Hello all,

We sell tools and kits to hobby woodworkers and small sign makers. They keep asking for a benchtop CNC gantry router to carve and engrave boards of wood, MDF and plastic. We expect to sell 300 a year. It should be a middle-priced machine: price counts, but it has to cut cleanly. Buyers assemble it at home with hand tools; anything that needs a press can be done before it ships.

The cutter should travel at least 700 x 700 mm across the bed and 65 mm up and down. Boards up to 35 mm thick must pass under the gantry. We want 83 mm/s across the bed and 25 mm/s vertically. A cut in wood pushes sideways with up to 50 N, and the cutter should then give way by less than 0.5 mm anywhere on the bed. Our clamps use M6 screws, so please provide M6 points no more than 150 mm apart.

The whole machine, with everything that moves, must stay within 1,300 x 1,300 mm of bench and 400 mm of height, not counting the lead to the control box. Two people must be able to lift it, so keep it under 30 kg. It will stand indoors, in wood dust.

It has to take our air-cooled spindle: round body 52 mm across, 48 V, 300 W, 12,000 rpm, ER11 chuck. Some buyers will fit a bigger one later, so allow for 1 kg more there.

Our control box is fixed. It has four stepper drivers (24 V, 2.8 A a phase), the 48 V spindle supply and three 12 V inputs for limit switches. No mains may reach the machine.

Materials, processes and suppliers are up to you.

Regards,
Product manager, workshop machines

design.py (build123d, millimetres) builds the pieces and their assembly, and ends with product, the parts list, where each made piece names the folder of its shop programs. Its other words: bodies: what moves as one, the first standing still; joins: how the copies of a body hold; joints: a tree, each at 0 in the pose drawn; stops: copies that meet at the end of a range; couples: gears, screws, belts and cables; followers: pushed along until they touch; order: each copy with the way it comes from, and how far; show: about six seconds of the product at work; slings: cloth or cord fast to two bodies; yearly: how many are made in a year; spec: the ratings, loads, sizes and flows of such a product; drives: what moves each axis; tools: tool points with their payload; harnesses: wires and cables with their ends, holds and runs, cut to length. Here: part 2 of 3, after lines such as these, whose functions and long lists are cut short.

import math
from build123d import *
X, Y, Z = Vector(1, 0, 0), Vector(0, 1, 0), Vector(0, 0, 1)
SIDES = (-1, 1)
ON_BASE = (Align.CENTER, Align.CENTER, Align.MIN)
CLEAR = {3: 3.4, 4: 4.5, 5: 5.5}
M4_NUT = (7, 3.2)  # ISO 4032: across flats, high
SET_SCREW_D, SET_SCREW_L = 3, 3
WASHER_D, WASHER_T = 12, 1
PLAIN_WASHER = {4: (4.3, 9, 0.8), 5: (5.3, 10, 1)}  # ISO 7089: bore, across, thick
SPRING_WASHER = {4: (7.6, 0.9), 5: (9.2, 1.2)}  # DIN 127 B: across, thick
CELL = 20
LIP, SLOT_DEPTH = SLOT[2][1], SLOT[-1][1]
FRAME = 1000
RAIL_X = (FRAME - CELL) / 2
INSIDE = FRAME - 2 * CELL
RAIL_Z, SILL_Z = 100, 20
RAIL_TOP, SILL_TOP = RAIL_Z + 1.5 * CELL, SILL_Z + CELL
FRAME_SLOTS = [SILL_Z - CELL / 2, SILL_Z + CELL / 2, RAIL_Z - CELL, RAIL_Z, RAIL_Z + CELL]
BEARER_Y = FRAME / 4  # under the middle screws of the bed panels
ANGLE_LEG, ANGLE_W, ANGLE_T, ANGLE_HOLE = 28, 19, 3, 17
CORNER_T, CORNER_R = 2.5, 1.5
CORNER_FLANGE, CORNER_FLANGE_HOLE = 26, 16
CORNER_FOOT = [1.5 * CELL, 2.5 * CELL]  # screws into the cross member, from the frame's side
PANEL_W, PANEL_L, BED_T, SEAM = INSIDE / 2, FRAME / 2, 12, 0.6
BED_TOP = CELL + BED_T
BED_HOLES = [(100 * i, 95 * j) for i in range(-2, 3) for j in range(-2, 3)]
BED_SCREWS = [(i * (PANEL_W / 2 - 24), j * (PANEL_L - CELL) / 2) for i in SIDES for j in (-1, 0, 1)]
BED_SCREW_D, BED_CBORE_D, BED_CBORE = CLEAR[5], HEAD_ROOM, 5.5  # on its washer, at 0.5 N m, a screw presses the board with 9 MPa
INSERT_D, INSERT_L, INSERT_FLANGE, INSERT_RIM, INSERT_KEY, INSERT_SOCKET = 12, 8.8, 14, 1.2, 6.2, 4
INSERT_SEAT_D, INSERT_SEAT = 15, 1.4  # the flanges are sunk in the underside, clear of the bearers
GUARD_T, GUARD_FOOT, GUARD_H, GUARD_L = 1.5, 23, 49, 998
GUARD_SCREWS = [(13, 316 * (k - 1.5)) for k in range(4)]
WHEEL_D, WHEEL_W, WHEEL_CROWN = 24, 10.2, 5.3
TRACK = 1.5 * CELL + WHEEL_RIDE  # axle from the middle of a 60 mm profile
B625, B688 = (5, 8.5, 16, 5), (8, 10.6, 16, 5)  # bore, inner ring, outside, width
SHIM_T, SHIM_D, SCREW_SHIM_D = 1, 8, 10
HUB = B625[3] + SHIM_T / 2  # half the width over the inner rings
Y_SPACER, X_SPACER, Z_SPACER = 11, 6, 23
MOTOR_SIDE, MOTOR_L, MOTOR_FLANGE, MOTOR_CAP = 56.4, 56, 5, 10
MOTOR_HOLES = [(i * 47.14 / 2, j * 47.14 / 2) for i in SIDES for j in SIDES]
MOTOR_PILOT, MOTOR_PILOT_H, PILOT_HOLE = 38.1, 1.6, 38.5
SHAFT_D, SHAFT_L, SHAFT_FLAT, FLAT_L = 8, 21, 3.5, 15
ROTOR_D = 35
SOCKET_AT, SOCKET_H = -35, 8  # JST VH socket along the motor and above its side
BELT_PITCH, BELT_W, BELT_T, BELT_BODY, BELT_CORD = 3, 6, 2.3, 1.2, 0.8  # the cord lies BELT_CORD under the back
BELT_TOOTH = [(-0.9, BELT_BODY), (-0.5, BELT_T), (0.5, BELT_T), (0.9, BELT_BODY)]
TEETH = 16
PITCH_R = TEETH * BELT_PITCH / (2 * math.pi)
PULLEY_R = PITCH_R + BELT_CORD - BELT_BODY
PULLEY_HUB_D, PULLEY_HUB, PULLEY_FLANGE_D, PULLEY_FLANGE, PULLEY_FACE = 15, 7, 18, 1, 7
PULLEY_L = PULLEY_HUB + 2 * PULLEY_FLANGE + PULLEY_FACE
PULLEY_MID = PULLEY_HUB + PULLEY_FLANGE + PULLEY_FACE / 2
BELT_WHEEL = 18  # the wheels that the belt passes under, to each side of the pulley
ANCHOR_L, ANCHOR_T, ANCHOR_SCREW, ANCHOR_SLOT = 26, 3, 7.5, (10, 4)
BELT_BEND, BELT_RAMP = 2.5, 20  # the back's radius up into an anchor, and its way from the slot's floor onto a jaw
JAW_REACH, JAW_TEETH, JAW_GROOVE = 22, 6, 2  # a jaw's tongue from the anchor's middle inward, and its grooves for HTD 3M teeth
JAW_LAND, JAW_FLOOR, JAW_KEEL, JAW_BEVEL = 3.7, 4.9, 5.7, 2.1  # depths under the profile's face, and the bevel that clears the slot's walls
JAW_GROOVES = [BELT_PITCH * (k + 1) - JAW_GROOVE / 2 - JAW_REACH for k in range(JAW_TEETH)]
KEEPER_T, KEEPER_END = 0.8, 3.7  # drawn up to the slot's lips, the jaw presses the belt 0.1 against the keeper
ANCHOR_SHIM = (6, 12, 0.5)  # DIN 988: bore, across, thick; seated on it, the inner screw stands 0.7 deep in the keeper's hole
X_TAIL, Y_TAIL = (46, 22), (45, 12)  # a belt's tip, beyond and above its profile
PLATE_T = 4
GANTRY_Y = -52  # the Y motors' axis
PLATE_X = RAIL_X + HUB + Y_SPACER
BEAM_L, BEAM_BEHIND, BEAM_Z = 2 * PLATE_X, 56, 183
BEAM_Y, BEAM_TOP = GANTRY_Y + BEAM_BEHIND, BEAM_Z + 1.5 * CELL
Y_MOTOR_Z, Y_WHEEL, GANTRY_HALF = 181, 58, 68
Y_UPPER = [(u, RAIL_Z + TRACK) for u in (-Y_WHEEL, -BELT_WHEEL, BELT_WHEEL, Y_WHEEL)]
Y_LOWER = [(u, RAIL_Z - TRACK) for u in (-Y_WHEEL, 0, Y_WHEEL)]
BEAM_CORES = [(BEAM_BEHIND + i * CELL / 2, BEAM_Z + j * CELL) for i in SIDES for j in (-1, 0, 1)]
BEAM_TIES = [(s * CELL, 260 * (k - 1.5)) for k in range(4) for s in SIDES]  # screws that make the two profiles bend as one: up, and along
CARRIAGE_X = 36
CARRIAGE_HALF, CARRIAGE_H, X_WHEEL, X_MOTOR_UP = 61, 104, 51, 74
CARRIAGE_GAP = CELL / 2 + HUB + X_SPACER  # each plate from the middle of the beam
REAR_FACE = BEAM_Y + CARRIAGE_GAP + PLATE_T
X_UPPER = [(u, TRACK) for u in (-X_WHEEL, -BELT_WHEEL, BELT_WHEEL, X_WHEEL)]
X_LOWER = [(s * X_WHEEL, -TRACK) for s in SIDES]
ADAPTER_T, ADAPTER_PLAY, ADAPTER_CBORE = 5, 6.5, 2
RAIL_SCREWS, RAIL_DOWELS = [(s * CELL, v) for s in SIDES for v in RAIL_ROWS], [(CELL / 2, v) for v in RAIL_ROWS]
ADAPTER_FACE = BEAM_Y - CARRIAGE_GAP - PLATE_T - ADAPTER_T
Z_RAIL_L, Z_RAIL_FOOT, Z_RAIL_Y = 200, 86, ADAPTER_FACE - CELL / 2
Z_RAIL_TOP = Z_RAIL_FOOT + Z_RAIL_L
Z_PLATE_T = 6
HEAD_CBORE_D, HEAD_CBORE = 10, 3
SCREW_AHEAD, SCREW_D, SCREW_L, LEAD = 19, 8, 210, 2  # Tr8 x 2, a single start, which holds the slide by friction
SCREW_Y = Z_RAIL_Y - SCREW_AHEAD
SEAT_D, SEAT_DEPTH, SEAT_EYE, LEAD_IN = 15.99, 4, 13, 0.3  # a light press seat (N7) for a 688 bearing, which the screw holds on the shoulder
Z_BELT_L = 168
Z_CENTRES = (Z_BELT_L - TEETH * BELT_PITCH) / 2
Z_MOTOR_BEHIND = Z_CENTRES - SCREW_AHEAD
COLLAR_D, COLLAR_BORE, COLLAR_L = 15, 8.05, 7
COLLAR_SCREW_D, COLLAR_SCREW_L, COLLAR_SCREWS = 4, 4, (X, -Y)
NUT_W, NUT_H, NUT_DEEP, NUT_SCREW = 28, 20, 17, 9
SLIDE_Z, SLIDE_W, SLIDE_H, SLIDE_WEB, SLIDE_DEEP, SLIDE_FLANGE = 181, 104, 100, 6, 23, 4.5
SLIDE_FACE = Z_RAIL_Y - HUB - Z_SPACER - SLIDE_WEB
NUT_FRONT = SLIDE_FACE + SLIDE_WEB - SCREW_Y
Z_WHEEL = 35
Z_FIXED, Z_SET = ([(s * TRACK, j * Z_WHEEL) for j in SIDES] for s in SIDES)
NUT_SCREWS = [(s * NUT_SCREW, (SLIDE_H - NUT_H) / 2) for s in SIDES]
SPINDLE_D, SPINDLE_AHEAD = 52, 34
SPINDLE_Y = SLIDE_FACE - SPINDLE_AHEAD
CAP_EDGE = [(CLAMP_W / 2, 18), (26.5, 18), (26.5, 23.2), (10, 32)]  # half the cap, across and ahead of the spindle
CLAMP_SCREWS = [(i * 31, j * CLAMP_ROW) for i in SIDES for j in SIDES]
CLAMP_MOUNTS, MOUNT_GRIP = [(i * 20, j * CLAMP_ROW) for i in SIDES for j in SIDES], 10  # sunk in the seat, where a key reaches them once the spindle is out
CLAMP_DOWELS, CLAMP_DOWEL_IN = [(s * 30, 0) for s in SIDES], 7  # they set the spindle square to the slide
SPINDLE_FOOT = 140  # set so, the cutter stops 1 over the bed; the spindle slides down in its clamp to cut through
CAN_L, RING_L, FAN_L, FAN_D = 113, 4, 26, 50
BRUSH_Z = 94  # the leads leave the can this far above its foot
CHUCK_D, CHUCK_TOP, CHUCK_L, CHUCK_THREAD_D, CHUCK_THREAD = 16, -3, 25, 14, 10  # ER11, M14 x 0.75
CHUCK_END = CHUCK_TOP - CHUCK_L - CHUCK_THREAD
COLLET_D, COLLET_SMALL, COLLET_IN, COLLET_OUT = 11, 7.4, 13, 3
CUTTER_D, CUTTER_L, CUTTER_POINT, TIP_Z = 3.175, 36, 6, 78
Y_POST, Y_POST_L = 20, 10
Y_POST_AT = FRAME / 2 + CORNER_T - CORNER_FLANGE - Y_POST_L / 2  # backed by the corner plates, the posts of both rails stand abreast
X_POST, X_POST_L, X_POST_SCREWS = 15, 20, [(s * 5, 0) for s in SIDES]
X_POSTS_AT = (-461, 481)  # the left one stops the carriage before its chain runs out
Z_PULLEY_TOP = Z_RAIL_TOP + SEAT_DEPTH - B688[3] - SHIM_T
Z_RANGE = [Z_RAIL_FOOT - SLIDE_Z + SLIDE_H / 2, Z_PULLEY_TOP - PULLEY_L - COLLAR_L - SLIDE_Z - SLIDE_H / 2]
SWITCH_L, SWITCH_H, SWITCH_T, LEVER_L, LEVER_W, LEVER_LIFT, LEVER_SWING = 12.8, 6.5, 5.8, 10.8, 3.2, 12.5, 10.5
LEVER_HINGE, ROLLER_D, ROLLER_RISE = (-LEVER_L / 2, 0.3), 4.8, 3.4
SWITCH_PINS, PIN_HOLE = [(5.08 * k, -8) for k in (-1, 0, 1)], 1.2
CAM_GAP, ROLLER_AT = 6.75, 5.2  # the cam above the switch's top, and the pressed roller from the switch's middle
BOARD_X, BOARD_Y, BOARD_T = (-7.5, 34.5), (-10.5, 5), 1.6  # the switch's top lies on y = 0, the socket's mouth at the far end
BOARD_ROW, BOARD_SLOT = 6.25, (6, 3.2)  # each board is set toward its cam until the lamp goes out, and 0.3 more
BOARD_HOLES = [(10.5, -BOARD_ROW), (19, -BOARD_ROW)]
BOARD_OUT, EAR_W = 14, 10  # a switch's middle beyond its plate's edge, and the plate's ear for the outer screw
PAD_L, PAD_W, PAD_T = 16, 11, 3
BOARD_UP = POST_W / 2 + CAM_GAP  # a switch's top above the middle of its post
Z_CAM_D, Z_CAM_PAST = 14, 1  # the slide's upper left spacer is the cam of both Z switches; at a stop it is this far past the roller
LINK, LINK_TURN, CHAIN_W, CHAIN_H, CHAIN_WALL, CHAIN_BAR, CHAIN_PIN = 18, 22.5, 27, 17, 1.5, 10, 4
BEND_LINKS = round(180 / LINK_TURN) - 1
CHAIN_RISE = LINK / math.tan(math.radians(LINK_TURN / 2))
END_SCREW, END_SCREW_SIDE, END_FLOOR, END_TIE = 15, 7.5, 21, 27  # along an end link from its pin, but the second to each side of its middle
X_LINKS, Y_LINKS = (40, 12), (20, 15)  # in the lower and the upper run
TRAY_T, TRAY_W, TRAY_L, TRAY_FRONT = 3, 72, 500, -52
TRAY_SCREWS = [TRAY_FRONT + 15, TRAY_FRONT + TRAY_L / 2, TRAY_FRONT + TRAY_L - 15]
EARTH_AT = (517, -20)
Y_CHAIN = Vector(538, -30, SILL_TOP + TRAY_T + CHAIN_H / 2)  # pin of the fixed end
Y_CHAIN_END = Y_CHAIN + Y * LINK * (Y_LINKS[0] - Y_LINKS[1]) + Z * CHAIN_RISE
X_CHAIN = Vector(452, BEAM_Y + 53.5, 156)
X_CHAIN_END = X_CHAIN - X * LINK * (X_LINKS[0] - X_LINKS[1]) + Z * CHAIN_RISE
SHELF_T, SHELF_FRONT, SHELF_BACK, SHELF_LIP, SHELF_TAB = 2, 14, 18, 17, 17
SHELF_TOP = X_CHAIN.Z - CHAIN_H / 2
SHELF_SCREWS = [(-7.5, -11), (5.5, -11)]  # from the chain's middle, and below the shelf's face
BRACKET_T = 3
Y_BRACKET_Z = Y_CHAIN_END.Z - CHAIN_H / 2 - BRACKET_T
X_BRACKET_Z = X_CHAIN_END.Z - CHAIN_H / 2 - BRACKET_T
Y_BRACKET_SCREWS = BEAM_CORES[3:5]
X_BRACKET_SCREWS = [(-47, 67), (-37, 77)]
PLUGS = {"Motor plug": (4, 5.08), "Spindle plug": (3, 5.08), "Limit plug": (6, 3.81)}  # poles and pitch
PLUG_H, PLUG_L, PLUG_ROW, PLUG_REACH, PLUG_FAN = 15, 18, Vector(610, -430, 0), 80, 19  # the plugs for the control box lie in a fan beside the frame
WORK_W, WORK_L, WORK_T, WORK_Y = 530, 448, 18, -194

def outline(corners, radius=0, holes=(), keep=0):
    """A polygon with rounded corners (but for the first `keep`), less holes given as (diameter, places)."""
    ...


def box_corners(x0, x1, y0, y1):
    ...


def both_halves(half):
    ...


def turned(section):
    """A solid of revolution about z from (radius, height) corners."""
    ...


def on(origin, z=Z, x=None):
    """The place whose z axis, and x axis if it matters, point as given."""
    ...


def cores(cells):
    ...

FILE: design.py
def make_bed_insert():
    with BuildPart() as insert:
        add(turned([(3, INSERT_RIM), (INSERT_FLANGE / 2, INSERT_RIM), (INSERT_FLANGE / 2, 0), (INSERT_D / 2, 0), (INSERT_D / 2, -INSERT_L), (3, -INSERT_L)]))
        with BuildSketch(Plane.XY.offset(INSERT_RIM)):
            RegularPolygon(INSERT_KEY / 2, 6, major_radius=False)
        extrude(amount=-INSERT_SOCKET, mode=Mode.SUBTRACT)
    return insert.part


def make_angle_bracket():
    with BuildPart() as bracket:
        extrude(outline([(0, 0), (ANGLE_LEG, 0), (ANGLE_LEG, ANGLE_T), (ANGLE_T, ANGLE_LEG), (0, ANGLE_LEG)]), amount=ANGLE_W / 2, both=True)
        extrude(outline(box_corners(ANGLE_T, ANGLE_LEG, ANGLE_T, ANGLE_LEG)), amount=ANGLE_W / 2 - 2, both=True, mode=Mode.SUBTRACT)
        with Locations(on((ANGLE_HOLE, 0, 0), Y), on((0, ANGLE_HOLE, 0), X)):
            Hole(3)
    return bracket.part


def raceway(r, width):
    """Where the row of balls runs in the inner ring"""
    return [(r, width / 2 - 0.9), (r - 0.5, width / 2 - 0.7), (r - 0.5, width / 2 + 0.7), (r, width / 2 + 0.9)]


def make_inner_ring(size):
    bore, land, width = size[0] / 2, size[1] / 2, size[3]
    return turned([(bore, 0), (land, 0), *raceway(land, width), (land, width), (bore, width)])


def make_outer_ring(size):
    """With its balls and its seals, which lie below the rings' faces."""
    seal, rim, outside, width = size[1] / 2 + 0.02, size[2] / 2 - 1.3, size[2] / 2, size[3]
    return turned([(seal, 0.3), (rim, 0.3), (rim, 0), (outside, 0), (outside, width), (rim, width), (rim, width - 0.3), (seal, width - 0.3), *raceway(seal, width)[::-1]])


# ---------------------------------------------------------------- bought drive parts

def motor_section():
    """The body behind the flange, cut away at the corners for the screws."""
    with BuildSketch() as section:
        Rectangle(MOTOR_SIDE, MOTOR_SIDE)
        with GridLocations(MOTOR_SIDE, MOTOR_SIDE, 2, 2):
            RectangleRounded(18, 18, 4.4, mode=Mode.SUBTRACT)
        chamfer([v for v in section.vertices() if max(abs(v.X), abs(v.Y)) > MOTOR_SIDE / 2 - 0.1], 2)
    return section.sketch


def make_stepper_front_cap():
    """The flange's face lies on z = 0 and the shaft points up: NEMA 23."""
    with BuildPart() as cap:
        extrude(motor_section(), amount=-MOTOR_CAP)
        extrude(outline(box_corners(*[s * MOTOR_SIDE / 2 for s in SIDES * 2]), 4, [(5.1, MOTOR_HOLES)]), amount=-MOTOR_FLANGE)
        Cylinder(MOTOR_PILOT / 2, MOTOR_PILOT_H, align=ON_BASE)
        Hole(SHAFT_D / 2 + 0.05)
    return cap.part


def make_stepper_rear_cap():
    with BuildPart() as cap:
        extrude(Plane.XY.offset(-MOTOR_L) * motor_section(), amount=MOTOR_CAP)
        chamfer(cap.edges().group_by(Axis.Z)[0], 1)
        Hole(SHAFT_D / 2 + 0.05)
    return cap.part


def make_stepper_stator():
    """Its windings and the rotor's two bearings aren't drawn"""
    with BuildPart() as stator:
        with BuildSketch(Plane.XY.offset(-MOTOR_CAP)):
            add(motor_section())
            Circle(ROTOR_D / 2 + 0.2, mode=Mode.SUBTRACT)
            with PolarLocations(ROTOR_D / 2 + 2, 8, 22.5):  # slots between the eight poles
                Rectangle(8, 4, mode=Mode.SUBTRACT)
        extrude(amount=2 * MOTOR_CAP - MOTOR_L)
    return stator.part


def flatted(shaft, end):
    """A shaft with the flat for a pulley's set screw, toward +x."""
    with BuildPart() as part:
        add(shaft)
        with Locations((SHAFT_FLAT, 0, end)):
            Box(SHAFT_D, SHAFT_D, FLAT_L, align=(Align.MIN, Align.CENTER, Align.MAX), mode=Mode.SUBTRACT)
    return part.part


def make_stepper_rotor():
    r, low, high = SHAFT_D / 2, MOTOR_CAP - MOTOR_L + 0.2, -MOTOR_CAP - 0.2
    return flatted(turned([(0, 3 - MOTOR_L), (r, 3 - MOTOR_L), (r, low), (ROTOR_D / 2, low), (ROTOR_D / 2, high), (r, high), (r, SHAFT_L - 0.4), (r - 0.4, SHAFT_L), (0, SHAFT_L)]), SHAFT_L)


def make_stepper_socket():
    with BuildPart() as socket:
        with BuildSketch(Plane((0, MOTOR_SIDE / 2 + SOCKET_H, SOCKET_AT), x_dir=X, z_dir=Y)):
            Rectangle(18, 10.5)
        extrude(amount=-SOCKET_H)
        with BuildSketch(Plane((0, MOTOR_SIDE / 2 + SOCKET_H, SOCKET_AT), x_dir=X, z_dir=Y)):
            Rectangle(16.2, 8.8)
        extrude(amount=1 - SOCKET_H, mode=Mode.SUBTRACT)
    return socket.part


def make_pulley():
    """The hub's end lies on z = 0; set screws along x and y."""
    low, high, flange = PULLEY_HUB + PULLEY_FLANGE, PULLEY_L - PULLEY_FLANGE, PULLEY_FLANGE_D / 2
    with BuildPart() as pulley:
        add(turned([(SHAFT_D / 2, 0), (PULLEY_HUB_D / 2, 0), (PULLEY_HUB_D / 2, PULLEY_HUB), (flange, PULLEY_HUB), (flange, low), (PULLEY_R, low),
                    (PULLEY_R, high), (flange, high), (flange, PULLEY_L), (SHAFT_D / 2, PULLEY_L)]))
        with BuildSketch(Plane.XY.offset(low)):
            with PolarLocations(PULLEY_R, TEETH):
                add(outline([(-1.2, -0.6), (0.1, -1.05), (0.1, 1.05), (-1.2, 0.6)]))
        extrude(amount=PULLEY_FACE, mode=Mode.SUBTRACT)
        with Locations(*[on((0, 0, PULLEY_HUB / 2), way) for way in (X, Y)]):
            Cylinder(SET_SCREW_D / 2, PULLEY_HUB_D, align=ON_BASE, mode=Mode.SUBTRACT)
    return pulley.part


def belt(back, teeth):
    """A belt whose back follows the given line, with teeth on the right hand at the given lengths along it."""
    def under(s, depth):
        u = s / back.length % 1 if back.is_closed else s / back.length
        return back.position_at(u) + back.tangent_at(u).cross(Z) * depth

    stations = [(s + along, depth) for s in teeth for along, depth in BELT_TOOTH]
    with BuildPart() as band:
        if back.is_closed:
            face = Face(back, [Wire.make_polygon([under(*station) for station in stations])])
        else:
            lands = [(s, BELT_BODY) for k in range(math.ceil(stations[0][0])) for s in (k, back.length - k) if not stations[0][0] <= s <= stations[-1][0]]
            inside = [back.position_at(0), *[under(*station) for station in sorted(stations + lands)], back.position_at(1)]
            face = Face(Wire([*back.edges(), *Wire.make_polygon(inside, close=False).edges()]))
        extrude(Plane.XY.offset(-BELT_W / 2) * face, amount=BELT_W, dir=Z)
    return band.part


def fixed_belt(length, tip, tails):
    """Teeth down on the floor of a top slot (the profile's face is y = 0); at each end it lies in a jaw, and goes up through the anchor."""
    anchor, floor, held, top, r = (length - ANCHOR_L) / 2, BELT_T - SLOT_DEPTH, BELT_BODY - JAW_LAND, ANCHOR_T + 3, BELT_BEND
    rise, jaw = anchor - BELT_T / 2, anchor - JAW_REACH - BELT_PITCH
    with BuildLine() as back:
        if -1 in tails:
            ThreePointArc((-length / 2 - tip[0], tip[1]), (-rise - 30, top + 6 + tip[1] / 3), (-rise - 6, top + 7))
            RadiusArc((-rise - 6, top + 7), (-rise, top), 8)
        Line((-rise, top), (-rise, held + r))
        RadiusArc((-rise, held + r), (r - rise, held), -r)
        Polyline(*both_halves([(r - rise, held), (-jaw, held), (BELT_RAMP - jaw, floor)]))
        RadiusArc((rise - r, held), (rise, held + r), -r)
        Line((rise, held + r), (rise, top))
        if 1 in tails:
            RadiusArc((rise, top), (rise + 6, top + 7), 8)
            ThreePointArc((rise + 6, top + 7), (rise + 30, top + 6 + tip[1] / 3), (length / 2 + tip[0], tip[1]))
    line = left_to_right(back.wire())
    first, last = (line.length * line.param_at_point((s * (anchor + JAW_GROOVES[0]), held)) for s in SIDES)
    pitch = (last - first) / ((last - first) // BELT_PITCH)  # as it is stretched between the jaws
    teeth = [first % pitch + pitch * k for k in range(int(line.length / pitch) + 1)]
    return belt(line, [s for s in teeth if 1 < s < line.length - 1])


def left_to_right(line):
    edges = line.order_edges()
    return Wire(edges if edges[0].position_at(0).X < 0 else [e.reversed() for e in edges[::-1]])


def make_y_belt():
    return fixed_belt(FRAME, Y_TAIL, [-1])


def make_x_belt():
    return fixed_belt(BEAM_L, X_TAIL, SIDES)


def belt_loop(height):
    """The bight of a fixed belt that travels with its motor: under a wheel, over the pulley at the origin, under the next.
    It is drawn apart from the straight run, which goes on beneath it"""
    wheel, r, back_r = Vector(-BELT_WHEEL, -height), WHEEL_D / 2, PITCH_R + BELT_CORD
    across = (-wheel).normalized().rotate(Axis.Z, -math.degrees(math.acos((r + back_r) / wheel.length)))
    a, b, c = wheel - Y * r, wheel + across * r, across * -back_r
    with BuildLine() as back:
        TangentArc(a, b, tangent=X)
        Line(b, c)
        mirror(about=Plane.YZ)
        ThreePointArc(c, (0, back_r), (-c.X, c.Y))
    line = left_to_right(back.wire())
    count = int(line.length / 2 / BELT_PITCH) - 2
    return belt(line, [line.length / 2 + BELT_PITCH * k for k in range(-count, count + 1)])


def make_y_belt_loop():
    return belt_loop(Y_MOTOR_Z - RAIL_Z - TRACK)


def make_x_belt_loop():
    return belt_loop(X_MOTOR_UP - TRACK)


def make_z_belt():
    r = PITCH_R + BELT_CORD
    back = Wire([Edge.make_line((0, r), (Z_CENTRES, r)), Edge.make_three_point_arc((Z_CENTRES, r), (Z_CENTRES + r, 0), (Z_CENTRES, -r)),
                 Edge.make_line((Z_CENTRES, -r), (0, -r)), Edge.make_three_point_arc((0, -r), (-r, 0), (0, r))])
    halves = [divmod(k * BELT_PITCH, Z_BELT_L / 2) for k in range(Z_BELT_L // BELT_PITCH)]
    return belt(back, [half * back.length / 2 + s + max(s - Z_CENTRES, 0) * BELT_CORD / PITCH_R for half, s in halves])


def make_lead_screw():
    """Its thread is drawn plain"""
    r = SCREW_D / 2
    return flatted(turned([(0, 0), (r - 0.4, 0), (r, 0.4), (r, SCREW_L - 0.4), (r - 0.4, SCREW_L), (0, SCREW_L)]), SCREW_L - B688[3] - 2 * SHIM_T)


def make_lead_nut():
    with BuildPart() as nut:
        extrude(outline(box_corners(-NUT_W / 2, NUT_W / 2, NUT_FRONT, NUT_FRONT + NUT_DEEP), 1, [(SCREW_D, [(0, 0)])]), amount=NUT_H / 2, both=True)
        with Locations(*[on((s * NUT_SCREW, 0, 0), Y) for s in SIDES]):
            Hole(2.5)
    return nut.part


# ---------------------------------------------------------------- bought spindle; its foot lies on z = 0

def make_spindle_motor():
    """Its magnets, brushes and bearings aren't drawn"""
    r, bore = SPINDLE_D / 2, SHAFT_D / 2 + 0.05
    with BuildPart() as can:
        add(turned([(bore, 0), (r - 2, 0), (r, 2), (r, CAN_L), (r - 8, CAN_L), (r - 8, 10), (bore, 10)]))
        with Locations(on((1 - r, 0, BRUSH_Z), -X)):  # grommet of the leads
            Cylinder(4.5, 3, align=ON_BASE)
    return can.part


def make_spindle_end_cap():
    return turned(box_corners(SHAFT_D / 2 + 0.05, SPINDLE_D / 2, CAN_L, CAN_L + RING_L))


def make_spindle_armature():
    """Shaft, wound core and commutator"""
    r, core, top, low = SHAFT_D / 2, SPINDLE_D / 2 - 8.5, CAN_L + RING_L + 1 + FAN_L, CHUCK_TOP - 17
    return turned([(0, low), (r, low), (r, 10.2), (core, 10.2), (core, 80), (9, 84), (9, CAN_L - 0.2), (r, CAN_L - 0.2), (r, top), (0, top)])


def make_spindle_fan():
    with BuildPart() as fan:
        with BuildSketch(Plane.XY.offset(CAN_L + RING_L + 1)):
            Circle(FAN_D / 2)
            Circle(FAN_D / 2 - 3, mode=Mode.SUBTRACT)
            with PolarLocations(FAN_D / 4 + 2, 10):
                Rectangle(FAN_D / 2 - 7, 2)
            Circle(8)
            Circle(SHAFT_D / 2, mode=Mode.SUBTRACT)
        extrude(amount=FAN_L)
    return fan.part


def make_spindle_chuck():
    shoulder, seat = CHUCK_TOP - CHUCK_L, CHUCK_TOP - 17
    with BuildPart() as chuck:
        add(turned([(SHAFT_D / 2, CHUCK_TOP), (CHUCK_D / 2, CHUCK_TOP), (CHUCK_D / 2, shoulder), (CHUCK_THREAD_D / 2, shoulder), (CHUCK_THREAD_D / 2, CHUCK_END),
                    (COLLET_D / 2, CHUCK_END), (COLLET_SMALL / 2, CHUCK_END + COLLET_IN), (COLLET_SMALL / 2, seat), (SHAFT_D / 2, seat)]))
        with Locations(*[(s * CHUCK_D / 2, 0, shoulder + 5) for s in SIDES]):  # flats for a 13 mm spanner
            Box(3, CHUCK_D, 6, mode=Mode.SUBTRACT)
    return chuck.part


def make_collet():
    jaws = CUTTER_D / 2 - 0.02  # as the nut closes them
    with BuildPart() as collet:
        add(turned([(jaws, -COLLET_OUT), (COLLET_D / 2, -COLLET_OUT), (COLLET_D / 2, 0), (COLLET_SMALL / 2, COLLET_IN), (jaws, COLLET_IN)]))
        with Locations((0, 0, -COLLET_OUT)), PolarLocations(0, 3):
            Box(COLLET_D + 1, 0.4, COLLET_IN, align=ON_BASE, mode=Mode.SUBTRACT)
    return collet.part


def make_collet_nut():
    low = -COLLET_OUT - 1.5
    with BuildPart() as nut:
        with BuildSketch(Plane.XY.offset(low)):
            RegularPolygon(8.5, 6, major_radius=False)
            Circle(9.5, mode=Mode.INTERSECT)
        extrude(amount=7)
        with Locations((0, 0, low + 7)):
            Cylinder(9.5, 5.5, align=ON_BASE)
        with Locations((0, 0, -COLLET_OUT)):
            Cylinder(CHUCK_THREAD_D / 2, 12, align=ON_BASE, mode=Mode.SUBTRACT)
        Hole(4)
    return nut.part


def make_cutter():
    """A 30 degree engraving cutter, split at its point to leave the cutting edge."""
    with BuildPart() as cutter:
        add(turned([(0, 0), (0.1, 0), (CUTTER_D / 2, CUTTER_POINT), (CUTTER_D / 2, CUTTER_L), (0, CUTTER_L)]))
        Box(CUTTER_D, CUTTER_D, 2 * CUTTER_POINT, align=(Align.CENTER, Align.MIN, Align.MIN), mode=Mode.SUBTRACT)
    return cutter.part


# ---------------------------------------------------------------- bought electrics

def make_limit_switch():
    """It lies on its board at z = 0, its top on y = 0."""
    with BuildPart() as case:
        extrude(outline(box_corners(-SWITCH_L / 2, SWITCH_L / 2, -SWITCH_H, 0), 0.4, [(2, [(s * 3.25, -5) for s in SIDES])]), amount=SWITCH_T)
        for x, y in SWITCH_PINS:
            low, high = SWITCH_T / 2 - 0.2, SWITCH_T / 2 + 0.2
            pin = outline([(-SWITCH_H, low), (y + 0.2, low), (y + 0.2, -3), (y - 0.2, -3), (y - 0.2, high), (-SWITCH_H, high)])
            extrude(Plane.YZ.offset(x) * pin, amount=0.45, both=True)
    return case.part


def make_mirrored_limit_switch():
    """The same switch with its pins angled the other way."""
    with BuildPart() as case:
        add(make_limit_switch())
        mirror(about=Plane.XZ, mode=Mode.REPLACE)
    return case.part


def make_switch_lever():
    """Its roller is drawn as one with it"""
    with BuildPart() as lever:
        with BuildSketch(Plane.XY.offset(SWITCH_T / 2)), Locations(Location(LEVER_HINGE, LEVER_LIFT)):
            Circle(0.3)
            Rectangle(LEVER_L, 0.2, align=Align.MIN)
            with Locations((LEVER_L, ROLLER_RISE)):
                Rectangle(ROLLER_D / 2, ROLLER_RISE, align=(Align.CENTER, Align.MAX))
                Circle(ROLLER_D / 2)
        extrude(amount=LEVER_W / 2, both=True)
    return lever.part


def chain(lower, upper):
    """A cable chain from its fixed pin at the origin: along x, round the bend toward y, and back. Its links are drawn as one"""
    links, pin = [], Vector()
    for angle in [0] * lower + [LINK_TURN * (k + 1) for k in range(BEND_LINKS)] + [180] * upper:
        links.append(Location(pin, (0, 0, angle)))
        pin += Vector(LINK, 0).rotate(Axis.Z, angle)
    h, inside = CHAIN_H / 2, CHAIN_W / 2 - CHAIN_WALL
    with BuildSketch() as cheek:
        with Locations(*links):
            add(outline([(0.4, -h), (LINK - 0.4, -h), (LINK + 3, 0), (LINK - 2, h), (2, h), (-3, 0)]))
        with Locations(links[0], Location(pin)):
            Circle(h - 3)
        with Locations(*links, Location(pin)):
            Circle(CHAIN_PIN / 2, mode=Mode.SUBTRACT)
    with BuildPart() as part:
        with BuildSketch(Plane.XY.offset(-inside)):
            with Locations(*links), Locations(*[(LINK / 2, s * (h - CHAIN_WALL / 2)) for s in SIDES]):
                Rectangle(CHAIN_BAR, CHAIN_WALL)
        extrude(amount=2 * inside)
        for s in SIDES:
            extrude(Plane.XY.offset(s * inside) * cheek.sketch, amount=CHAIN_WALL, dir=Z * s)
    return part.part


def make_x_cable_chain():
    return chain(*X_LINKS)


def make_y_cable_chain():
    return chain(*Y_LINKS)


def make_chain_end_link():
    """Its pins lie on the y axis, its floor and the tongue for a cable tie toward +x."""
    h, half = CHAIN_H / 2, CHAIN_W / 2 - CHAIN_WALL
    with BuildPart() as link:
        with BuildSketch(Plane.XY.offset(-h)):
            add(outline(box_corners(6, END_FLOOR, -half, half), holes=[(CLEAR[3], [(END_SCREW, s * END_SCREW_SIDE) for s in SIDES])]))
            add(outline(box_corners(END_FLOOR, END_TIE + 4, -3, 3)))
        extrude(amount=CHAIN_WALL)
        for s in SIDES:
            extrude(Plane.XZ.offset(s * half) * outline([(-3.5, -3), (4, -h), (END_FLOOR, -h), (END_FLOOR, 0), (6, h), (2, h), (-3.5, 3)]), amount=CHAIN_WALL, dir=Y * s)
            with Locations(on((0, s * half, 0), Y * s)):
                Cylinder(CHAIN_PIN / 2 - 0.05, CHAIN_WALL, align=ON_BASE)
    return link.part


def make_plug(poles, pitch):
    """A plug-in screw terminal lying on z = 0; the wires enter its face x = 0."""
    row = [(k - (poles - 1) / 2) * pitch for k in range(poles)]
    with BuildPart() as plug:
        extrude(Plane.XZ * outline([(0, 0), (PLUG_L, 0), (PLUG_L, 8), (10, 8), (8, PLUG_H), (0, PLUG_H)]), amount=poles * pitch / 2, both=True)
        with Locations(*[place for y in row for place in (on((4, y, PLUG_H)), on((PLUG_L, y, 4), X))]):
            Cylinder(0.35 * pitch, 6, mode=Mode.SUBTRACT)
    return plug.part


# ---------------------------------------------------------------- where each copy sits, and the step that puts it there
# Every screw in metal that has neither lock nut nor spring washer goes in with medium thread lock
# Eccentrics, belt anchors, switch boards, the Z motor and the clamp's cap are set with a tool and tightened; they have no joints

PLACES, BODIES = {}, {"frame": []}
ORDER, JOINS, HINGES, COUPLES, FOLLOWERS = [], [], [], [], []
MOTORS, SWITCHES = {}, {}


def way_of(place):
    return place.z_axis.direction


def listed(vector):
    return [round(c, 3) + 0 for c in vector]


def lifted(places, height):
    return [place * Pos(0, 0, height) for place in places]


def behind(places, depth):
    """The same places on the far face of a plate, turned over."""
    return [place * on((0, 0, -depth), -Z) for place in places]


def copies(piece, body, places):
    known = PLACES.setdefault(piece, [])
    names = [f"{piece}-{len(known) + k + 1}" for k in range(len(places))]
    known += places
    BODIES.setdefault(body, []).extend(names)
    return names


def step(steps, names, way, travel):
    steps.append({"put": names, "from": listed(way), "travel": travel})
    return names


def put(steps, piece, body, places, way=None, travel=40):
    """Copies that come from `way`, or else each along its own z axis."""
    names = copies(piece, body, places)
    ways = [tuple(listed(way or way_of(place))) for place in places]
    for each in dict.fromkeys(ways):
        step(steps, [name for name, its in zip(names, ways) if its == each], each, travel)
    return names


def group(steps, name, way, travel=60):
    """A sub-assembly that is built aside and goes in as one; gives its own steps."""
    own = []
    steps.append({"group": name, "steps": own})
    step(steps, ["@" + name], way, travel)
    return own


def bolt_on(steps, body, nuts, screw, places, grip, nut="M5 slot nut"):
    """Screws into a profile's slot; the places lie on its face, x along the slot. The nuts go in at the earlier step `nuts`."""
    nuts += copies(nut, body, lifted(places, -LIP))
    return put(steps, screw, body, lifted(places, grip))


def hinge(name, body, place, **more):
    HINGES.append({"name": name, "type": "hinge", "on": body, "moves": name, "at": listed(place.position), "axis": listed(way_of(place)), **more})


def bearing(steps, size, housing, outer_body, inner_body, place):
    outer, inner = (copies(f"{size} {part} ring", body, [place])[0] for part, body in (("outer", outer_body), ("inner", inner_body)))
    step(steps, [outer, inner], way_of(place), 10)
    JOINS.append([outer, housing, "press"])


def wheel(steps, body, place, joint, track):
    name = f"wheel {len(PLACES.get('Wheel tyre', [])) + 1}"
    own = group(steps, name, way_of(place), 20)
    tyre, = put(own, "Wheel tyre", name, [place])
    bearing(own, "Wheel bearing", tyre, name, body, *behind([place], SHIM_T / 2))
    put(own, "Wheel shim", body, lifted([place], -SHIM_T / 2))
    bearing(own, "Wheel bearing", tyre, name, body, *lifted([place], SHIM_T / 2))
    hinge(name, body, place)
    COUPLES.append({"follows": name, "drive": joint, "friction": True, "between": [tyre, track]})


def lock(steps, body, places):
    put(steps, "Washer", body, places)
    put(steps, "M5 lock nut", body, lifted(places, WASHER_T))


def sprung(steps, screw, body, places, travel=40):
    """Screws on spring washers."""
    d = int(screw[1])
    put(steps, f"M{d} spring washer", body, places, travel=travel)
    put(steps, screw, body, lifted(places, SPRING_WASHER[d][1]), travel=travel)


def washered(steps, d, body, places, travel=40):
    """Plain washers; gives the places on top of them."""
    put(steps, f"M{d} washer", body, places, travel=travel)
    return lifted(places, PLAIN_WASHER[d][2])


def dowels(steps, body, host, places):
    JOINS.extend([pin, host, "press"] for pin in put(steps, "Dowel", body, places, travel=15))


def stub_axles(steps, body, joint, track, fixed, adjusted, length, plate, screw):
    """Wheels on one side of a plate; the seats lie on that side's face, and the fixed ones have their spacers already."""
    put(steps, f"{joint.upper()} eccentric", body, adjusted)
    seats = fixed + adjusted
    for place in lifted(seats, length + HUB):
        wheel(steps, body, place, joint, track)
    put(steps, "Wheel shim", body, lifted(seats, length + 2 * HUB))
    put(steps, screw, body, lifted(seats, length + 2 * HUB + SHIM_T), travel=60)
    lock(steps, body, behind(seats, plate))


def pulley(steps, body, place, way):
    name, = put(steps, "Pulley", body, [place], way)
    put(steps, "Set screw", body, [place * on(side * (r + SET_SCREW_L) + Z * PULLEY_HUB / 2, side) for side, r in ((X, SHAFT_FLAT), (Y, SHAFT_D / 2))], travel=6)
    return name


def collar_screws(steps, place, travel):
    put(steps, "M4 set screw", "lead screw", [place * on(way * (SCREW_D / 2 + COLLAR_SCREW_L) + Z * COLLAR_L / 2, way) for way in COLLAR_SCREWS], travel=travel)


def stepper(steps, body, name, place, hub, screw="M4x10 cap screw"):
    """A motor with its pulley `hub` ahead of its flange; gives the pulley."""
    own, rotor = group(steps, f"{name} motor", -way_of(place), 30), f"{name} rotor"
    parts = {part: copies(f"Stepper {part}", rotor if part == "rotor" else body, [place])[0] for part in ("stator", "front cap", "rear cap", "socket", "rotor")}
    step(own, list(parts.values()), Z, 60)
    MOTORS[name] = dict(parts, place=place, pulley=pulley(own, rotor, place * Pos(0, 0, hub), way_of(place)))
    sprung(steps, screw, body, behind([place * Pos(*hole) for hole in MOTOR_HOLES], MOTOR_FLANGE), travel=70)
    hinge(rotor, body, place)
    return MOTORS[name]["pulley"]


def limit_switch(steps, body, name, at, normal, along, toward, cam, nuts=None):
    """A board on its pad, screwed to a tapped plate or to slot nuts. The cam comes on `along` the board, and the lever looks `toward` it."""
    place, hand = on(at, normal, along), round(normal.cross(along).dot(toward))
    kind = "Limit" if hand > 0 else "Mirrored limit"
    holes = [place * Pos(x, hand * y) for x, y in BOARD_HOLES]
    put(steps, "Board pad", body, [on((holes[0].position + holes[1].position) / 2, normal, along)], travel=10)
    own = group(steps, f"{name} switch", normal, 10)
    board, = put(own, f"{kind} board", body, lifted([place], PAD_T))
    seat, = lifted([place], PAD_T + BOARD_T)
    lever_seat = seat if hand > 0 else behind([seat], -SWITCH_T)[0]
    case, lever = step(own, copies(f"{kind} switch", body, [seat]) + copies("Switch lever", f"{name} lever", [lever_seat]), normal, 10)
    if nuts is None:
        put(steps, "M3x8 screw", body, lifted(holes, PAD_T + BOARD_T), travel=12)
    else:
        bolt_on(steps, body, nuts, "M3x8 screw", holes, PAD_T + BOARD_T, "M3 slot nut")
    JOINS.append([case, board, "solder"])
    hinge(f"{name} lever", body, lever_seat * Pos(*LEVER_HINGE), range=[-LEVER_SWING, 0])
    FOLLOWERS.append({"joint": f"{name} lever", "between": [lever, cam], "toward": 1})
    SWITCHES[name] = board


def belt_drive(steps, axis, motor, bodies, place, length, nuts):
    """A fixed belt in the slot under `place`, led over a motor's pulley, and laid into a jaw under each anchor.
    With the keepers' screws home, a spring balance on the tail draws one anchor along the slot to 85 N, and its outer screw locks it there."""
    ends = {s: place * on((s * (length - ANCHOR_L) / 2, 0, 0), Y, X * s) for s in SIDES}
    for s, end in ends.items():
        nuts[s] += copies("Belt jaw", bodies[0], [end]) + copies("Belt keeper", bodies[0], lifted([end], -LIP - KEEPER_T))
    put(steps, "Belt anchor", bodies[0], list(ends.values()))
    put(steps, "M5x8 screw", bodies[0], [end * Pos(ANCHOR_SCREW, 0, ANCHOR_T) for end in ends.values()])
    shaft = MOTORS[motor]["place"]
    across = way_of(place)
    bight = Location(shaft.position + across * (place.position - shaft.position).dot(across), place.orientation)
    run, loop = copies(f"{axis} belt", bodies[0], [place]) + copies(f"{axis} belt loop", bodies[1], [bight])
    steps.append({"put": [run, loop], "in_place": "threaded"})
    inner = [end * Pos(-ANCHOR_SCREW, 0, ANCHOR_T) for end in ends.values()]
    put(steps, "Anchor shim", bodies[0], inner)
    put(steps, "M5x6 screw", bodies[0], lifted(inner, ANCHOR_SHIM[2]))
    COUPLES.append({"follows": f"{motor} rotor", "drive": axis.lower(), "ratio": round(across.dot(way_of(shaft))) * 360 / (TEETH * BELT_PITCH),
                    "between": [MOTORS[motor]["pulley"], run], "belt": loop})


# Base frame: five members between two sills
put(ORDER, "Middle bearer", "frame", [on((0, 0, CELL / 2), X)], Z)
put(ORDER, "Cross member", "frame", [on((0, s * y, CELL / 2), X) for y in (RAIL_X, BEARER_Y) for s in SIDES], Z)
member_nuts = step(ORDER, [], X, FRAME)
put(ORDER, "Sill", "frame", [on((s * RAIL_X, 0, SILL_Z), Y * s, Z) for s in SIDES], Z)
sill_nuts = step(ORDER, [], -Y, FRAME + CELL)
angles = [on((s * INSIDE / 2, y, CELL / 2), Z * math.copysign(1, -s * y), X * -s) for y in (-BEARER_Y - CELL / 2, CELL, BEARER_Y + CELL / 2) for s in SIDES]
put(ORDER, "Angle bracket", "frame", angles, Z)
bolt_on(ORDER, "frame", member_nuts, "M5x8 screw", [place * on((ANGLE_HOLE, 0, 0), Y) for place in angles], ANGLE_T)
bolt_on(ORDER, "frame", sill_nuts, "M5x8 screw", [place * on((0, ANGLE_HOLE, 0), X) for place in angles], ANGLE_T)

# Corner plates and the tray of the Y chain
CORNERS = [(i, j) for i in SIDES for j in SIDES]
for i, j in CORNERS:
    put(ORDER, "Corner plate left" if i == j else "Corner plate right", "frame", [on(Vector(i, j) * (FRAME / 2 + CORNER_T), Y * -j, X * -i)], Y * j)
bolt_on(ORDER, "frame", member_nuts, "M5x8 screw", [on((i * (FRAME / 2 - u), j * FRAME / 2, CELL / 2), Y * j) for i, j in CORNERS for u in CORNER_FOOT], CORNER_T)


def corner_screws(heights, nuts):
    """Into the cores of the sills or rails, and through the flanges into their outer slots."""
    for j in SIDES:
        put(ORDER, "M5x16 screw", "frame", [on((i * RAIL_X, j * (FRAME / 2 + CORNER_T), z), Y * j) for i in SIDES for z in heights])
        flanges = [on((i * FRAME / 2, j * (FRAME / 2 + CORNER_T - CORNER_FLANGE_HOLE), z), X * i) for i in SIDES for z in heights]
        bolt_on(ORDER, "frame", nuts[j], "M5x8 screw", flanges, CORNER_T)


corner_screws(FRAME_SLOTS[:2], dict.fromkeys(SIDES, sill_nuts))
put(ORDER, "Chain tray", "frame", [Pos(INSIDE / 2, 0, SILL_TOP)])
bolt_on(ORDER, "frame", sill_nuts, "M5x8 screw", [on((RAIL_X, y, SILL_TOP), Z, Y) for y in TRAY_SCREWS], TRAY_T)
EARTH = Pos(*EARTH_AT, SILL_TOP + TRAY_T)
earth_screw, = put(ORDER, "M5x10 screw", "frame", [EARTH])  # it is taken out again for the earth wire's ring when the loom is laid
put(ORDER, "M5 lock nut", "frame", behind([EARTH], TRAY_T), travel=10)

# Bed and guards
for i, j in CORNERS:
    top = on((i * PANEL_W / 2, j * PANEL_L / 2, BED_TOP), Z, X * j)
    panel_steps = group(ORDER, f"bed panel {CORNERS.index((i, j)) + 1}", Z, 130)
    put(panel_steps, "Bed panel left" if i == j else "Bed panel right", "frame", [top])
    put(panel_steps, "Bed insert", "frame", behind([top * Pos(*hole) for hole in BED_HOLES], BED_T - INSERT_SEAT), travel=12)
    feet = [top * Pos(*hole, -BED_T) for hole in BED_SCREWS]
    washered(ORDER, 5, "frame", lifted(feet, BED_T - BED_CBORE))
    bolt_on(ORDER, "frame", member_nuts, "M5x12 screw", feet, BED_T - BED_CBORE + PLAIN_WASHER[5][2])
guards = [on((s * INSIDE / 2, 0, BED_TOP), Z, X * -s) for s in SIDES]
put(ORDER, "Side guard", "frame", guards, travel=110)
put(ORDER, "Guard screw", "frame", [place * Pos(*hole, GUARD_T) for place in guards for hole in GUARD_SCREWS], travel=60)

# Carriage: two plates on six axles
gantry_steps = group(ORDER, "gantry", Z, 100)
REAR = on((CARRIAGE_X, REAR_FACE, BEAM_Z), -Y)
put(gantry_steps, "Carriage rear plate", "carriage", [REAR])
upper, lower = ([REAR * Pos(u, v, PLATE_T) for u, v in row] for row in (X_UPPER, X_LOWER))
put(gantry_steps, "X spacer", "carriage", upper)
put(gantry_steps, "X eccentric", "carriage", lower)

for seat in lifted(upper + lower, X_SPACER + HUB):
    wheel(gantry_steps, "carriage", seat, "x", "Rear beam-1")
put(gantry_steps, "Middle spacer", "carriage", lifted(upper + lower, X_SPACER + 2 * HUB))
for seat in lifted(upper + lower, X_SPACER + HUB + CELL):
    wheel(gantry_steps, "carriage", seat, "x", "Beam-1")
put(gantry_steps, "X spacer", "carriage", behind(upper, -2 * CARRIAGE_GAP), -Y)
put(gantry_steps, "X eccentric", "carriage", behind(lower, -2 * CARRIAGE_GAP), -Y)
front_steps = group(gantry_steps, "front plate", -Y, 40)
FRONT, = lifted([REAR], PLATE_T + 2 * CARRIAGE_GAP)
front_plate, = put(front_steps, "Carriage front plate", "carriage", [FRONT])
dowels(front_steps, "carriage", front_plate, [FRONT * Pos(*hole) for hole in RAIL_DOWELS])
put(gantry_steps, "M5x60 screw", "carriage", lifted(upper[1:3], 2 * CARRIAGE_GAP + PLATE_T), travel=70)
put(gantry_steps, "M5 lock nut", "carriage", behind(upper[1:3], PLATE_T))
ADAPTER = on((CARRIAGE_X, ADAPTER_FACE, BEAM_Z), -Y)
put(gantry_steps, "Z adapter", "carriage", [ADAPTER])
put(gantry_steps, "M5x65 cap screw", "carriage", lifted(upper[::3] + lower, 2 * CARRIAGE_GAP + PLATE_T + ADAPTER_T - ADAPTER_CBORE), travel=70)
lock(gantry_steps, "carriage", behind(upper[::3] + lower, PLATE_T))

# The Z rail stands on the front plate's dowels, and is screwed to that plate from the front, through the adapter; no axle holds it
rail_steps = group(gantry_steps, "Z rail", -Y, 20)
Z_RAIL = Pos(CARRIAGE_X, Z_RAIL_Y, Z_RAIL_FOOT)
put(rail_steps, "Z rail", "carriage", lifted([Z_RAIL], Z_RAIL_L / 2))
z_rail_nuts = step(rail_steps, [], Z, Z_RAIL_L)
sprung(gantry_steps, "M5x25 screw", "carriage", washered(gantry_steps, 5, "carriage", [ADAPTER * Pos(*hole, CELL - SLOT_DEPTH) for hole in RAIL_SCREWS]))
low_switch, high_switch = ((CARRIAGE_X - CELL - BOARD_ROW, Z_RAIL_Y - CELL / 2, SLIDE_Z + Z_WHEEL + end - s * (Z_CAM_PAST + ROLLER_AT)) for s, end in zip(SIDES, Z_RANGE))
limit_switch(gantry_steps, "carriage", "z low", low_switch, -Y, -Z, -X, "Z cam spacer-1", z_rail_nuts)

# The slide with its wheels and screw; it rolls on from above
slide_steps = group(gantry_steps, "slide", Z, 220)
SLIDE = on((CARRIAGE_X, SLIDE_FACE, SLIDE_Z), -Y)
CLAMP, SCREW = Pos(CARRIAGE_X, SPINDLE_Y, SLIDE_Z), Pos(CARRIAGE_X, SCREW_Y, 0)
put(slide_steps, "Z slide", "slide", [SLIDE])
fixed_seats, set_seats = ([SLIDE * on((u, v, -SLIDE_WEB), -Z, Y) for u, v in row] for row in (Z_FIXED, Z_SET))
put(slide_steps, "Z spacer", "slide", fixed_seats[:1])
put(slide_steps, "Z cam spacer", "slide", fixed_seats[1:])
stub_axles(slide_steps, "slide", "z", "Z rail-1", fixed_seats, set_seats, Z_SPACER, SLIDE_WEB, "M5x50 screw")
NUT_Z = SLIDE_Z + (SLIDE_H - NUT_H) / 2
screw_steps = group(slide_steps, "lead screw", Y, 40)
step(screw_steps, copies("Lead screw", "lead screw", lifted([SCREW], Z_RAIL_FOOT + (Z_RAIL_L - SCREW_L) / 2)) + copies("Lead nut", "slide", lifted([SCREW], NUT_Z)), Z, 40)
LOW_SHIM = Z_RAIL_FOOT - SEAT_DEPTH + B688[3]
low_collar, high_collar = (SCREW * Pos(0, 0, z) for z in (LOW_SHIM + SHIM_T, Z_PULLEY_TOP - PULLEY_L - COLLAR_L))
put(screw_steps, "Lock collar", "lead screw", [high_collar])
collar_screws(screw_steps, high_collar, 6)
screw_pulley = pulley(screw_steps, "lead screw", SCREW * on((0, 0, Z_PULLEY_TOP), -Z), Z)
put(screw_steps, "Screw shim", "lead screw", lifted([SCREW], Z_PULLEY_TOP))
sprung(slide_steps, "M5x20 screw", "slide", [SLIDE * Pos(*hole) for hole in NUT_SCREWS])
hinge("lead screw", "carriage", SCREW)
COUPLES.append({"follows": "lead screw", "drive": "z", "ratio": -360 / LEAD, "between": ["Lead screw-1", "Lead nut-1"], "unit": True})

# Foot of the Z unit: the lower collar is set last, and takes up the screw's end play
put(gantry_steps, "Lock collar", "lead screw", [low_collar], -Z)
put(gantry_steps, "Screw shim", "lead screw", lifted([SCREW], LOW_SHIM), -Z)
foot_steps = group(gantry_steps, "Z foot", -Z, 20)
foot_plate, = put(foot_steps, "Z foot plate", "carriage", [Z_RAIL])
bearing(foot_steps, "Screw bearing", foot_plate, "carriage", "lead screw", SCREW * Pos(0, 0, Z_RAIL_FOOT - SEAT_DEPTH))
put(gantry_steps, "M5x16 screw", "carriage", behind([Z_RAIL * Pos(*core) for core in cores(3)[::2]], Z_PLATE_T))
collar_screws(gantry_steps, low_collar, 70)

# Head of the Z unit, and the two motors of the carriage
limit_switch(gantry_steps, "carriage", "z high", high_switch, -Y, Z, -X, "Z cam spacer-1", z_rail_nuts)
gantry_steps.append({"put": copies("Z belt", "carriage", [SCREW * on((0, 0, Z_PULLEY_TOP - PULLEY_MID), Z, Y)]), "in_place": "threaded"})
head_steps = group(gantry_steps, "Z head", Z, 20)
top_plate, = put(head_steps, "Z top plate", "carriage", lifted([Z_RAIL], Z_RAIL_L))
bearing(head_steps, "Screw bearing", top_plate, "carriage", "lead screw", SCREW * on((0, 0, Z_RAIL_TOP + SEAT_DEPTH), -Z))
Z_MOTOR = Z_RAIL * on((0, Z_MOTOR_BEHIND, Z_RAIL_L + Z_PLATE_T), -Z, -Y)
z_pulley = stepper(head_steps, "carriage", "z", Z_MOTOR, Z_RAIL_TOP + Z_PLATE_T - Z_PULLEY_TOP, "M4x12 cap screw")
put(head_steps, "M4 nut", "carriage", [Z_MOTOR * Pos(*hole, Z_PLATE_T - M4_NUT[1]) for hole in MOTOR_HOLES], travel=10)
put(gantry_steps, "M5x16 screw", "carriage", [Z_RAIL * Pos(*core, Z_RAIL_L + Z_PLATE_T - HEAD_CBORE) for core in cores(3)[::2]])
COUPLES.append({"follows": "z rotor", "drive": "lead screw", "ratio": -1, "between": [z_pulley, screw_pulley], "belt": "Z belt-1"})
stepper(gantry_steps, "carriage", "x", REAR * on((0, X_MOTOR_UP, 0), Z, -X), REAR_FACE - BEAM_Y - CELL / 2 - PULLEY_MID)
for k, (s, name) in enumerate(zip(SIDES, ("x left", "x right"))):
    switch_at = (CARRIAGE_X + s * (CARRIAGE_HALF + BOARD_OUT), REAR_FACE, BEAM_Z + BOARD_UP)
    limit_switch(gantry_steps, "carriage", name, switch_at, Y, X * -s, -Z, f"X stop post-{k + 1}")
put(gantry_steps, "X chain bracket", "carriage", [on((CARRIAGE_X, REAR_FACE, X_BRACKET_Z), Z, Y)], Y, 60)
sprung(gantry_steps, "M4x8 screw", "carriage", behind([REAR * Pos(*hole) for hole in X_BRACKET_SCREWS], BRACKET_T))

# Gantry: the two beams are screwed together and slide through the carriage, and a plate with wheels and motor closes each end
beam_steps = group(gantry_steps, "beams", X, 650)
put(beam_steps, "Beam", "gantry", [on((0, BEAM_Y - CELL / 2, BEAM_Z), X, Z)])
tie_nuts = step(beam_steps, [], X, BEAM_L)
put(beam_steps, "Rear beam", "gantry", [on((0, BEAM_Y + CELL / 2, BEAM_Z), X, Z)], Y)
ties = [on((x, BEAM_Y, BEAM_Z + up), Y) for up, x in BEAM_TIES]
washered(beam_steps, 5, "gantry", lifted(ties, CELL - SLOT_DEPTH))
bolt_on(beam_steps, "gantry", tie_nuts, "M5x20 screw", ties, CELL - SLOT_DEPTH + PLAIN_WASHER[5][2])
beam_nuts = {s: step(gantry_steps, [], X * s, 60) for s in SIDES}
for s, side, post_at in zip(SIDES, ("left", "right"), X_POSTS_AT):
    post = on((post_at, BEAM_Y + CELL, BEAM_Z), Y, X * -s)
    put(gantry_steps, "X stop post", "gantry", [post])
    bolt_on(gantry_steps, "gantry", beam_nuts[s], "M5x20 screw", [post * Pos(*hole) for hole in X_POST_SCREWS], X_POST)
    side_steps = group(gantry_steps, f"{side} gantry plate", X * s, 40)
    put(side_steps, "Gantry plate", "gantry", [on((s * (PLATE_X + PLATE_T / 2) - PLATE_T / 2, GANTRY_Y, 0), X)])
    fixed_seats, set_seats = ([on((s * PLATE_X, GANTRY_Y + u, z), X * -s) for u, z in row] for row in (Y_UPPER, Y_LOWER))
    put(side_steps, "Y spacer", "gantry", fixed_seats)
    stub_axles(side_steps, "gantry", "y", f"Side rail-{SIDES.index(s) + 1}", fixed_seats, set_seats, Y_SPACER, PLATE_T, "M5x35 screw")
    stepper(side_steps, "gantry", f"y {side}", on((s * (PLATE_X + PLATE_T), GANTRY_Y, Y_MOTOR_Z), X * -s, Z * s), PLATE_X + PLATE_T - RAIL_X - PULLEY_MID)
    put(gantry_steps, "M5x16 screw", "gantry", [on((s * (PLATE_X + PLATE_T), GANTRY_Y + u, z), X * s) for u, z in BEAM_CORES if s < 0 or (u, z) not in Y_BRACKET_SCREWS])
for s, name in zip(SIDES, ("y front", "y rear")):
    switch_at = (PLATE_X + PLATE_T, GANTRY_Y + s * (GANTRY_HALF + BOARD_OUT), RAIL_Z + BOARD_UP)
    limit_switch(gantry_steps, "gantry", name, switch_at, X, Y * -s, -Z, f"Y stop post-{CORNERS.index((1, s)) + 1}")
put(gantry_steps, "Y chain bracket", "gantry", [Pos(PLATE_X + PLATE_T, GANTRY_Y, Y_BRACKET_Z)], X, 60)
put(gantry_steps, "M5x20 screw", "gantry", [on((PLATE_X + PLATE_T + BRACKET_T, GANTRY_Y + u, z), X) for u, z in Y_BRACKET_SCREWS])
put(gantry_steps, "Chain shelf", "gantry", [Pos(0, X_CHAIN.Y, SHELF_TOP)], Y, 60)
tabs = [on((s * (PLATE_X - SHELF_T), X_CHAIN.Y + u, SHELF_TOP + v), X * -s) for s in SIDES for u, v in SHELF_SCREWS]
tab_seats = washered(gantry_steps, 4, "gantry", tabs, 10)
tab_seats[2:3] = washered(gantry_steps, 4, "gantry", tab_seats[2:3], 10)  # on two washers, the right front screw ends short of the Y chain bracket
sprung(gantry_steps, "M4x8 screw", "gantry", tab_seats, travel=10)
belt_drive(gantry_steps, "X", "x", ("gantry", "carriage"), on((0, BEAM_Y + CELL / 2, BEAM_TOP), -Y), BEAM_L, beam_nuts)

# The side rails slide through the gantry's wheels, and all this is lowered between the corner plates
put(gantry_steps, "Side rail", "frame", [on((s * RAIL_X, 0, RAIL_Z), Y * s, Z) for s in SIDES], -Y, 650)
rail_nuts = {s: step(gantry_steps, [], Y * s, 50) for s in SIDES}
corner_screws(FRAME_SLOTS[2:], rail_nuts)
# Four posts stop both gantry plates at once; drawn against the front pair with the power off, the gantry stands square
posts = [on((i * FRAME / 2, j * Y_POST_AT, RAIL_Z), X * i, Y * -j) for i, j in CORNERS]
put(ORDER, "Y stop post", "frame", posts)
for post, (_, j) in zip(posts, CORNERS):
    bolt_on(ORDER, "frame", rail_nuts[j], "M5x25 screw", [post], Y_POST)
for s, side in zip(SIDES, ("left", "right")):
    belt_drive(ORDER, "Y", f"y {side}", ("frame", "gantry"), on((s * RAIL_X, 0, RAIL_TOP), X), FRAME, rail_nuts)

# Clamp, spindle and cutter
clamp_steps = group(ORDER, "clamp", -Y, 40)
clamp_body, = put(clamp_steps, "Clamp body", "slide", [CLAMP])
dowels(clamp_steps, "slide", clamp_body, [CLAMP * on((x, SPINDLE_AHEAD - CLAMP_DOWEL_IN, z), Y) for x, z in CLAMP_DOWELS])
put(ORDER, "M5x16 screw", "slide", [SLIDE * Pos(*hole, MOUNT_GRIP) for hole in CLAMP_MOUNTS])
SPINDLE = Pos(CARRIAGE_X, SPINDLE_Y, SPINDLE_FOOT)
SPINDLE_PARTS = {"motor": "slide", "end cap": "slide", "armature": "spindle", "fan": "spindle", "chuck": "spindle"}
step(ORDER, [copies(f"Spindle {part}", body, [SPINDLE])[0] for part, body in SPINDLE_PARTS.items()], -Y, 40)
put(ORDER, "Clamp cap", "slide", [CLAMP], -Y)
put(ORDER, "M4x30 cap screw", "slide", [CLAMP * on((x, -CAP_EDGE[0][1], z), -Y) for x, z in CLAMP_SCREWS])
for piece in ("Collet", "Collet nut"):
    put(ORDER, piece, "spindle", lifted([SPINDLE], CHUCK_END), -Z, 20)
put(ORDER, "Cutter", "spindle", lifted([SPINDLE], TIP_Z - SPINDLE_FOOT), -Z, 20)
JOINS += [["Clamp cap-1", "Spindle motor-1", "clamp"], ["Clamp body-1", "Spindle motor-1", "clamp"]]
JOINS.append(["Collet-1", "Cutter-1", "clamp"])  # the nut drives the slit collet into the chuck's taper, which shuts it
hinge("spindle", "slide", SPINDLE)

# Cable chains: the end links are bolted down, the loom is laid, and the links close round it and snap onto the end links' pins
CHAINS = {"X": (-X, [("gantry", X_CHAIN, SHELF_T), ("carriage", X_CHAIN_END, BRACKET_T)]),
          "Y": (Y, [("frame", Y_CHAIN, TRAY_T), ("gantry", Y_CHAIN_END, BRACKET_T)])}
for axis, (toward, ends) in CHAINS.items():
    for body, pin, seat in ends:
        place = on(pin, Z, -toward)
        link, = put(ORDER, "Chain end link", body, [place], travel=20)
        floor = [place * Pos(END_SCREW, s * END_SCREW_SIDE, -CHAIN_H / 2) for s in SIDES]
        put(ORDER, "M3x10 screw", body, lifted(floor, CHAIN_WALL), travel=25)
        chain_nuts = put(ORDER, "M3 lock nut", body, behind(floor, seat), travel=10)
        JOINS.append([f"{axis} cable chain-1", link, "snap"])
for axis, (toward, ((_, pin, _), (body, _, _))) in CHAINS.items():
    put(ORDER, f"{axis} cable chain", body, [on(pin, toward.cross(Z), toward)], toward, LINK)

put(ORDER, "Workpiece", "frame", [Pos(0, WORK_Y, BED_TOP + WORK_T)], -Y, 560)
JOINS += [["Workpiece-1", f"Bed panel {hand}-{k}", "rests"] for hand in ("left", "right") for k in (1, 2)]

# ---------------------------------------------------------------- wiring
# The control box stands apart and is left out. It holds the mains, its fuse, the isolated, current-limited supplies, and a stop button
# that cuts the 24 V and the 48 V rail; no mains reaches the machine. The loom ends in the box's plugs:
#   24 V 15 A, four chopper drivers at 2.8 A a phase: a four-pole plug and a four-core cable to each stepper
#   48 V 7.5 A, PWM speed control: the three-pole plug, two AWG16 wires to the spindle, and an earth wire to a bare spot of the chain tray
#   12 V 0.1 A, three optocoupler inputs at 5 mA: the six-pole plug, and for each axis an AWG24 loop through both its limit boards
# No axis has a brake or an encoder. All wires but the earth pass the Y chain; those of the carriage pass the X chain too.

ENDS, WIRES, CABLES, BOX_PLUGS = {}, [], [], []
PHASES = [("1", "A+", "black"), ("2", "A-", "green"), ("3", "B+", "red"), ("4", "B-", "blue")]
# The Y motors face each other, and their drivers share step and direction: the left one's phase A is crossed in its driver's plug
CROSSED = {("y left", "1"): "2", ("y left", "2"): "1"}


def box_plug(name, piece):
    poles, pitch = PLUGS[piece]
    place = Pos(PLUG_ROW) * Rot(0, 0, PLUG_FAN * (len(BOX_PLUGS) - 2.5)) * Pos(PLUG_REACH, 0)
    plug, = put(ORDER, piece, "frame", [place])
    BOX_PLUGS.append(plug)
    ENDS[name] = {"on": plug, "drawn": plug, "by": f"pluggable {pitch} {poles}", "at": listed((place * Pos(0, 0, 5)).position),
                  "out": listed(-place.x_axis.direction), "keyed": "coding pegs"}


for name, motor in MOTORS.items():
    mouth = motor["place"] * on((0, MOTOR_SIDE / 2 + SOCKET_H, SOCKET_AT), Y)
    ENDS[f"{name} motor"] = {"on": motor["socket"], "by": "JST VH 4", "at": listed(mouth.position), "out": listed(way_of(mouth)), "row": listed(mouth.x_axis.direction)}
    box_plug(f"{name} driver", "Motor plug")
    CABLES.append({"kind": "4x0.34 chain cable", "d": 5.2, "from": f"{name} driver", "to": f"{name} motor",
                   "cores": [[f"{name} {phase}", CROSSED.get((name, pin), pin), pin, colour, 2.8] for pin, phase, colour in PHASES]})
box_plug("spindle supply", "Spindle plug")
box_plug("inputs", "Limit plug")
ENDS.update({name: {"board": board, "ref": "J1"} for name, board in SWITCHES.items()})
for k, axis in enumerate("xyz"):
    first, second = (name for name in SWITCHES if name[0] == axis)
    WIRES += [[f"{axis} limit>LOOP", f"inputs.{2 * k + 1}", f"{first}.1", "AWG24 flex red", 0.005],
              ["RETURN>LOOP", f"{first}.2", f"{second}.1", "AWG24 flex yellow", 0.005],
              [f"RETURN>{axis} ground", f"{second}.2", f"inputs.{2 * k + 2}", "AWG24 flex red", 0.005]]
INLINE = Vector(CARRIAGE_X - 80, -22, 290)  # the spindle's white plug pair
LEADS = [("SPINDLE+", 1, "red"), ("SPINDLE-", 2, "black")]
ENDS["spindle"] = {"by": "JST VH 2", "body": "carriage", "at": listed(INLINE), "out": [0, 1, 0], "mates": "Spindle leads.plug"}
ENDS["earth"] = {"on": earth_screw, "by": "ring M5", "at": listed(EARTH.position), "out": [0, -1, 0], "row": [0, 0, 1]}
WIRES += [[net, f"spindle supply.{pin}", f"spindle.{pin}", f"AWG16 flex {colour}", 6.3] for net, pin, colour in LEADS]
WIRES.append(["PE", "spindle supply.3", "earth.1", "AWG16 flex green-yellow"])


def chain_tie(link, pin, toward):
    return {"tie": f"Chain end link-{link}", "at": listed(pin - toward * END_TIE - Z), "along": listed(toward)}


def chain_run(axis, pin, toward, links):
    bend = pin + toward * (links[0] * LINK + CHAIN_RISE / 2) + Z * CHAIN_RISE / 2
    return {"via": [f"{axis} fixed", (sum(links) + BEND_LINKS) * LINK + 2 * END_TIE, listed(bend), f"{axis} moving"], "chain": True}
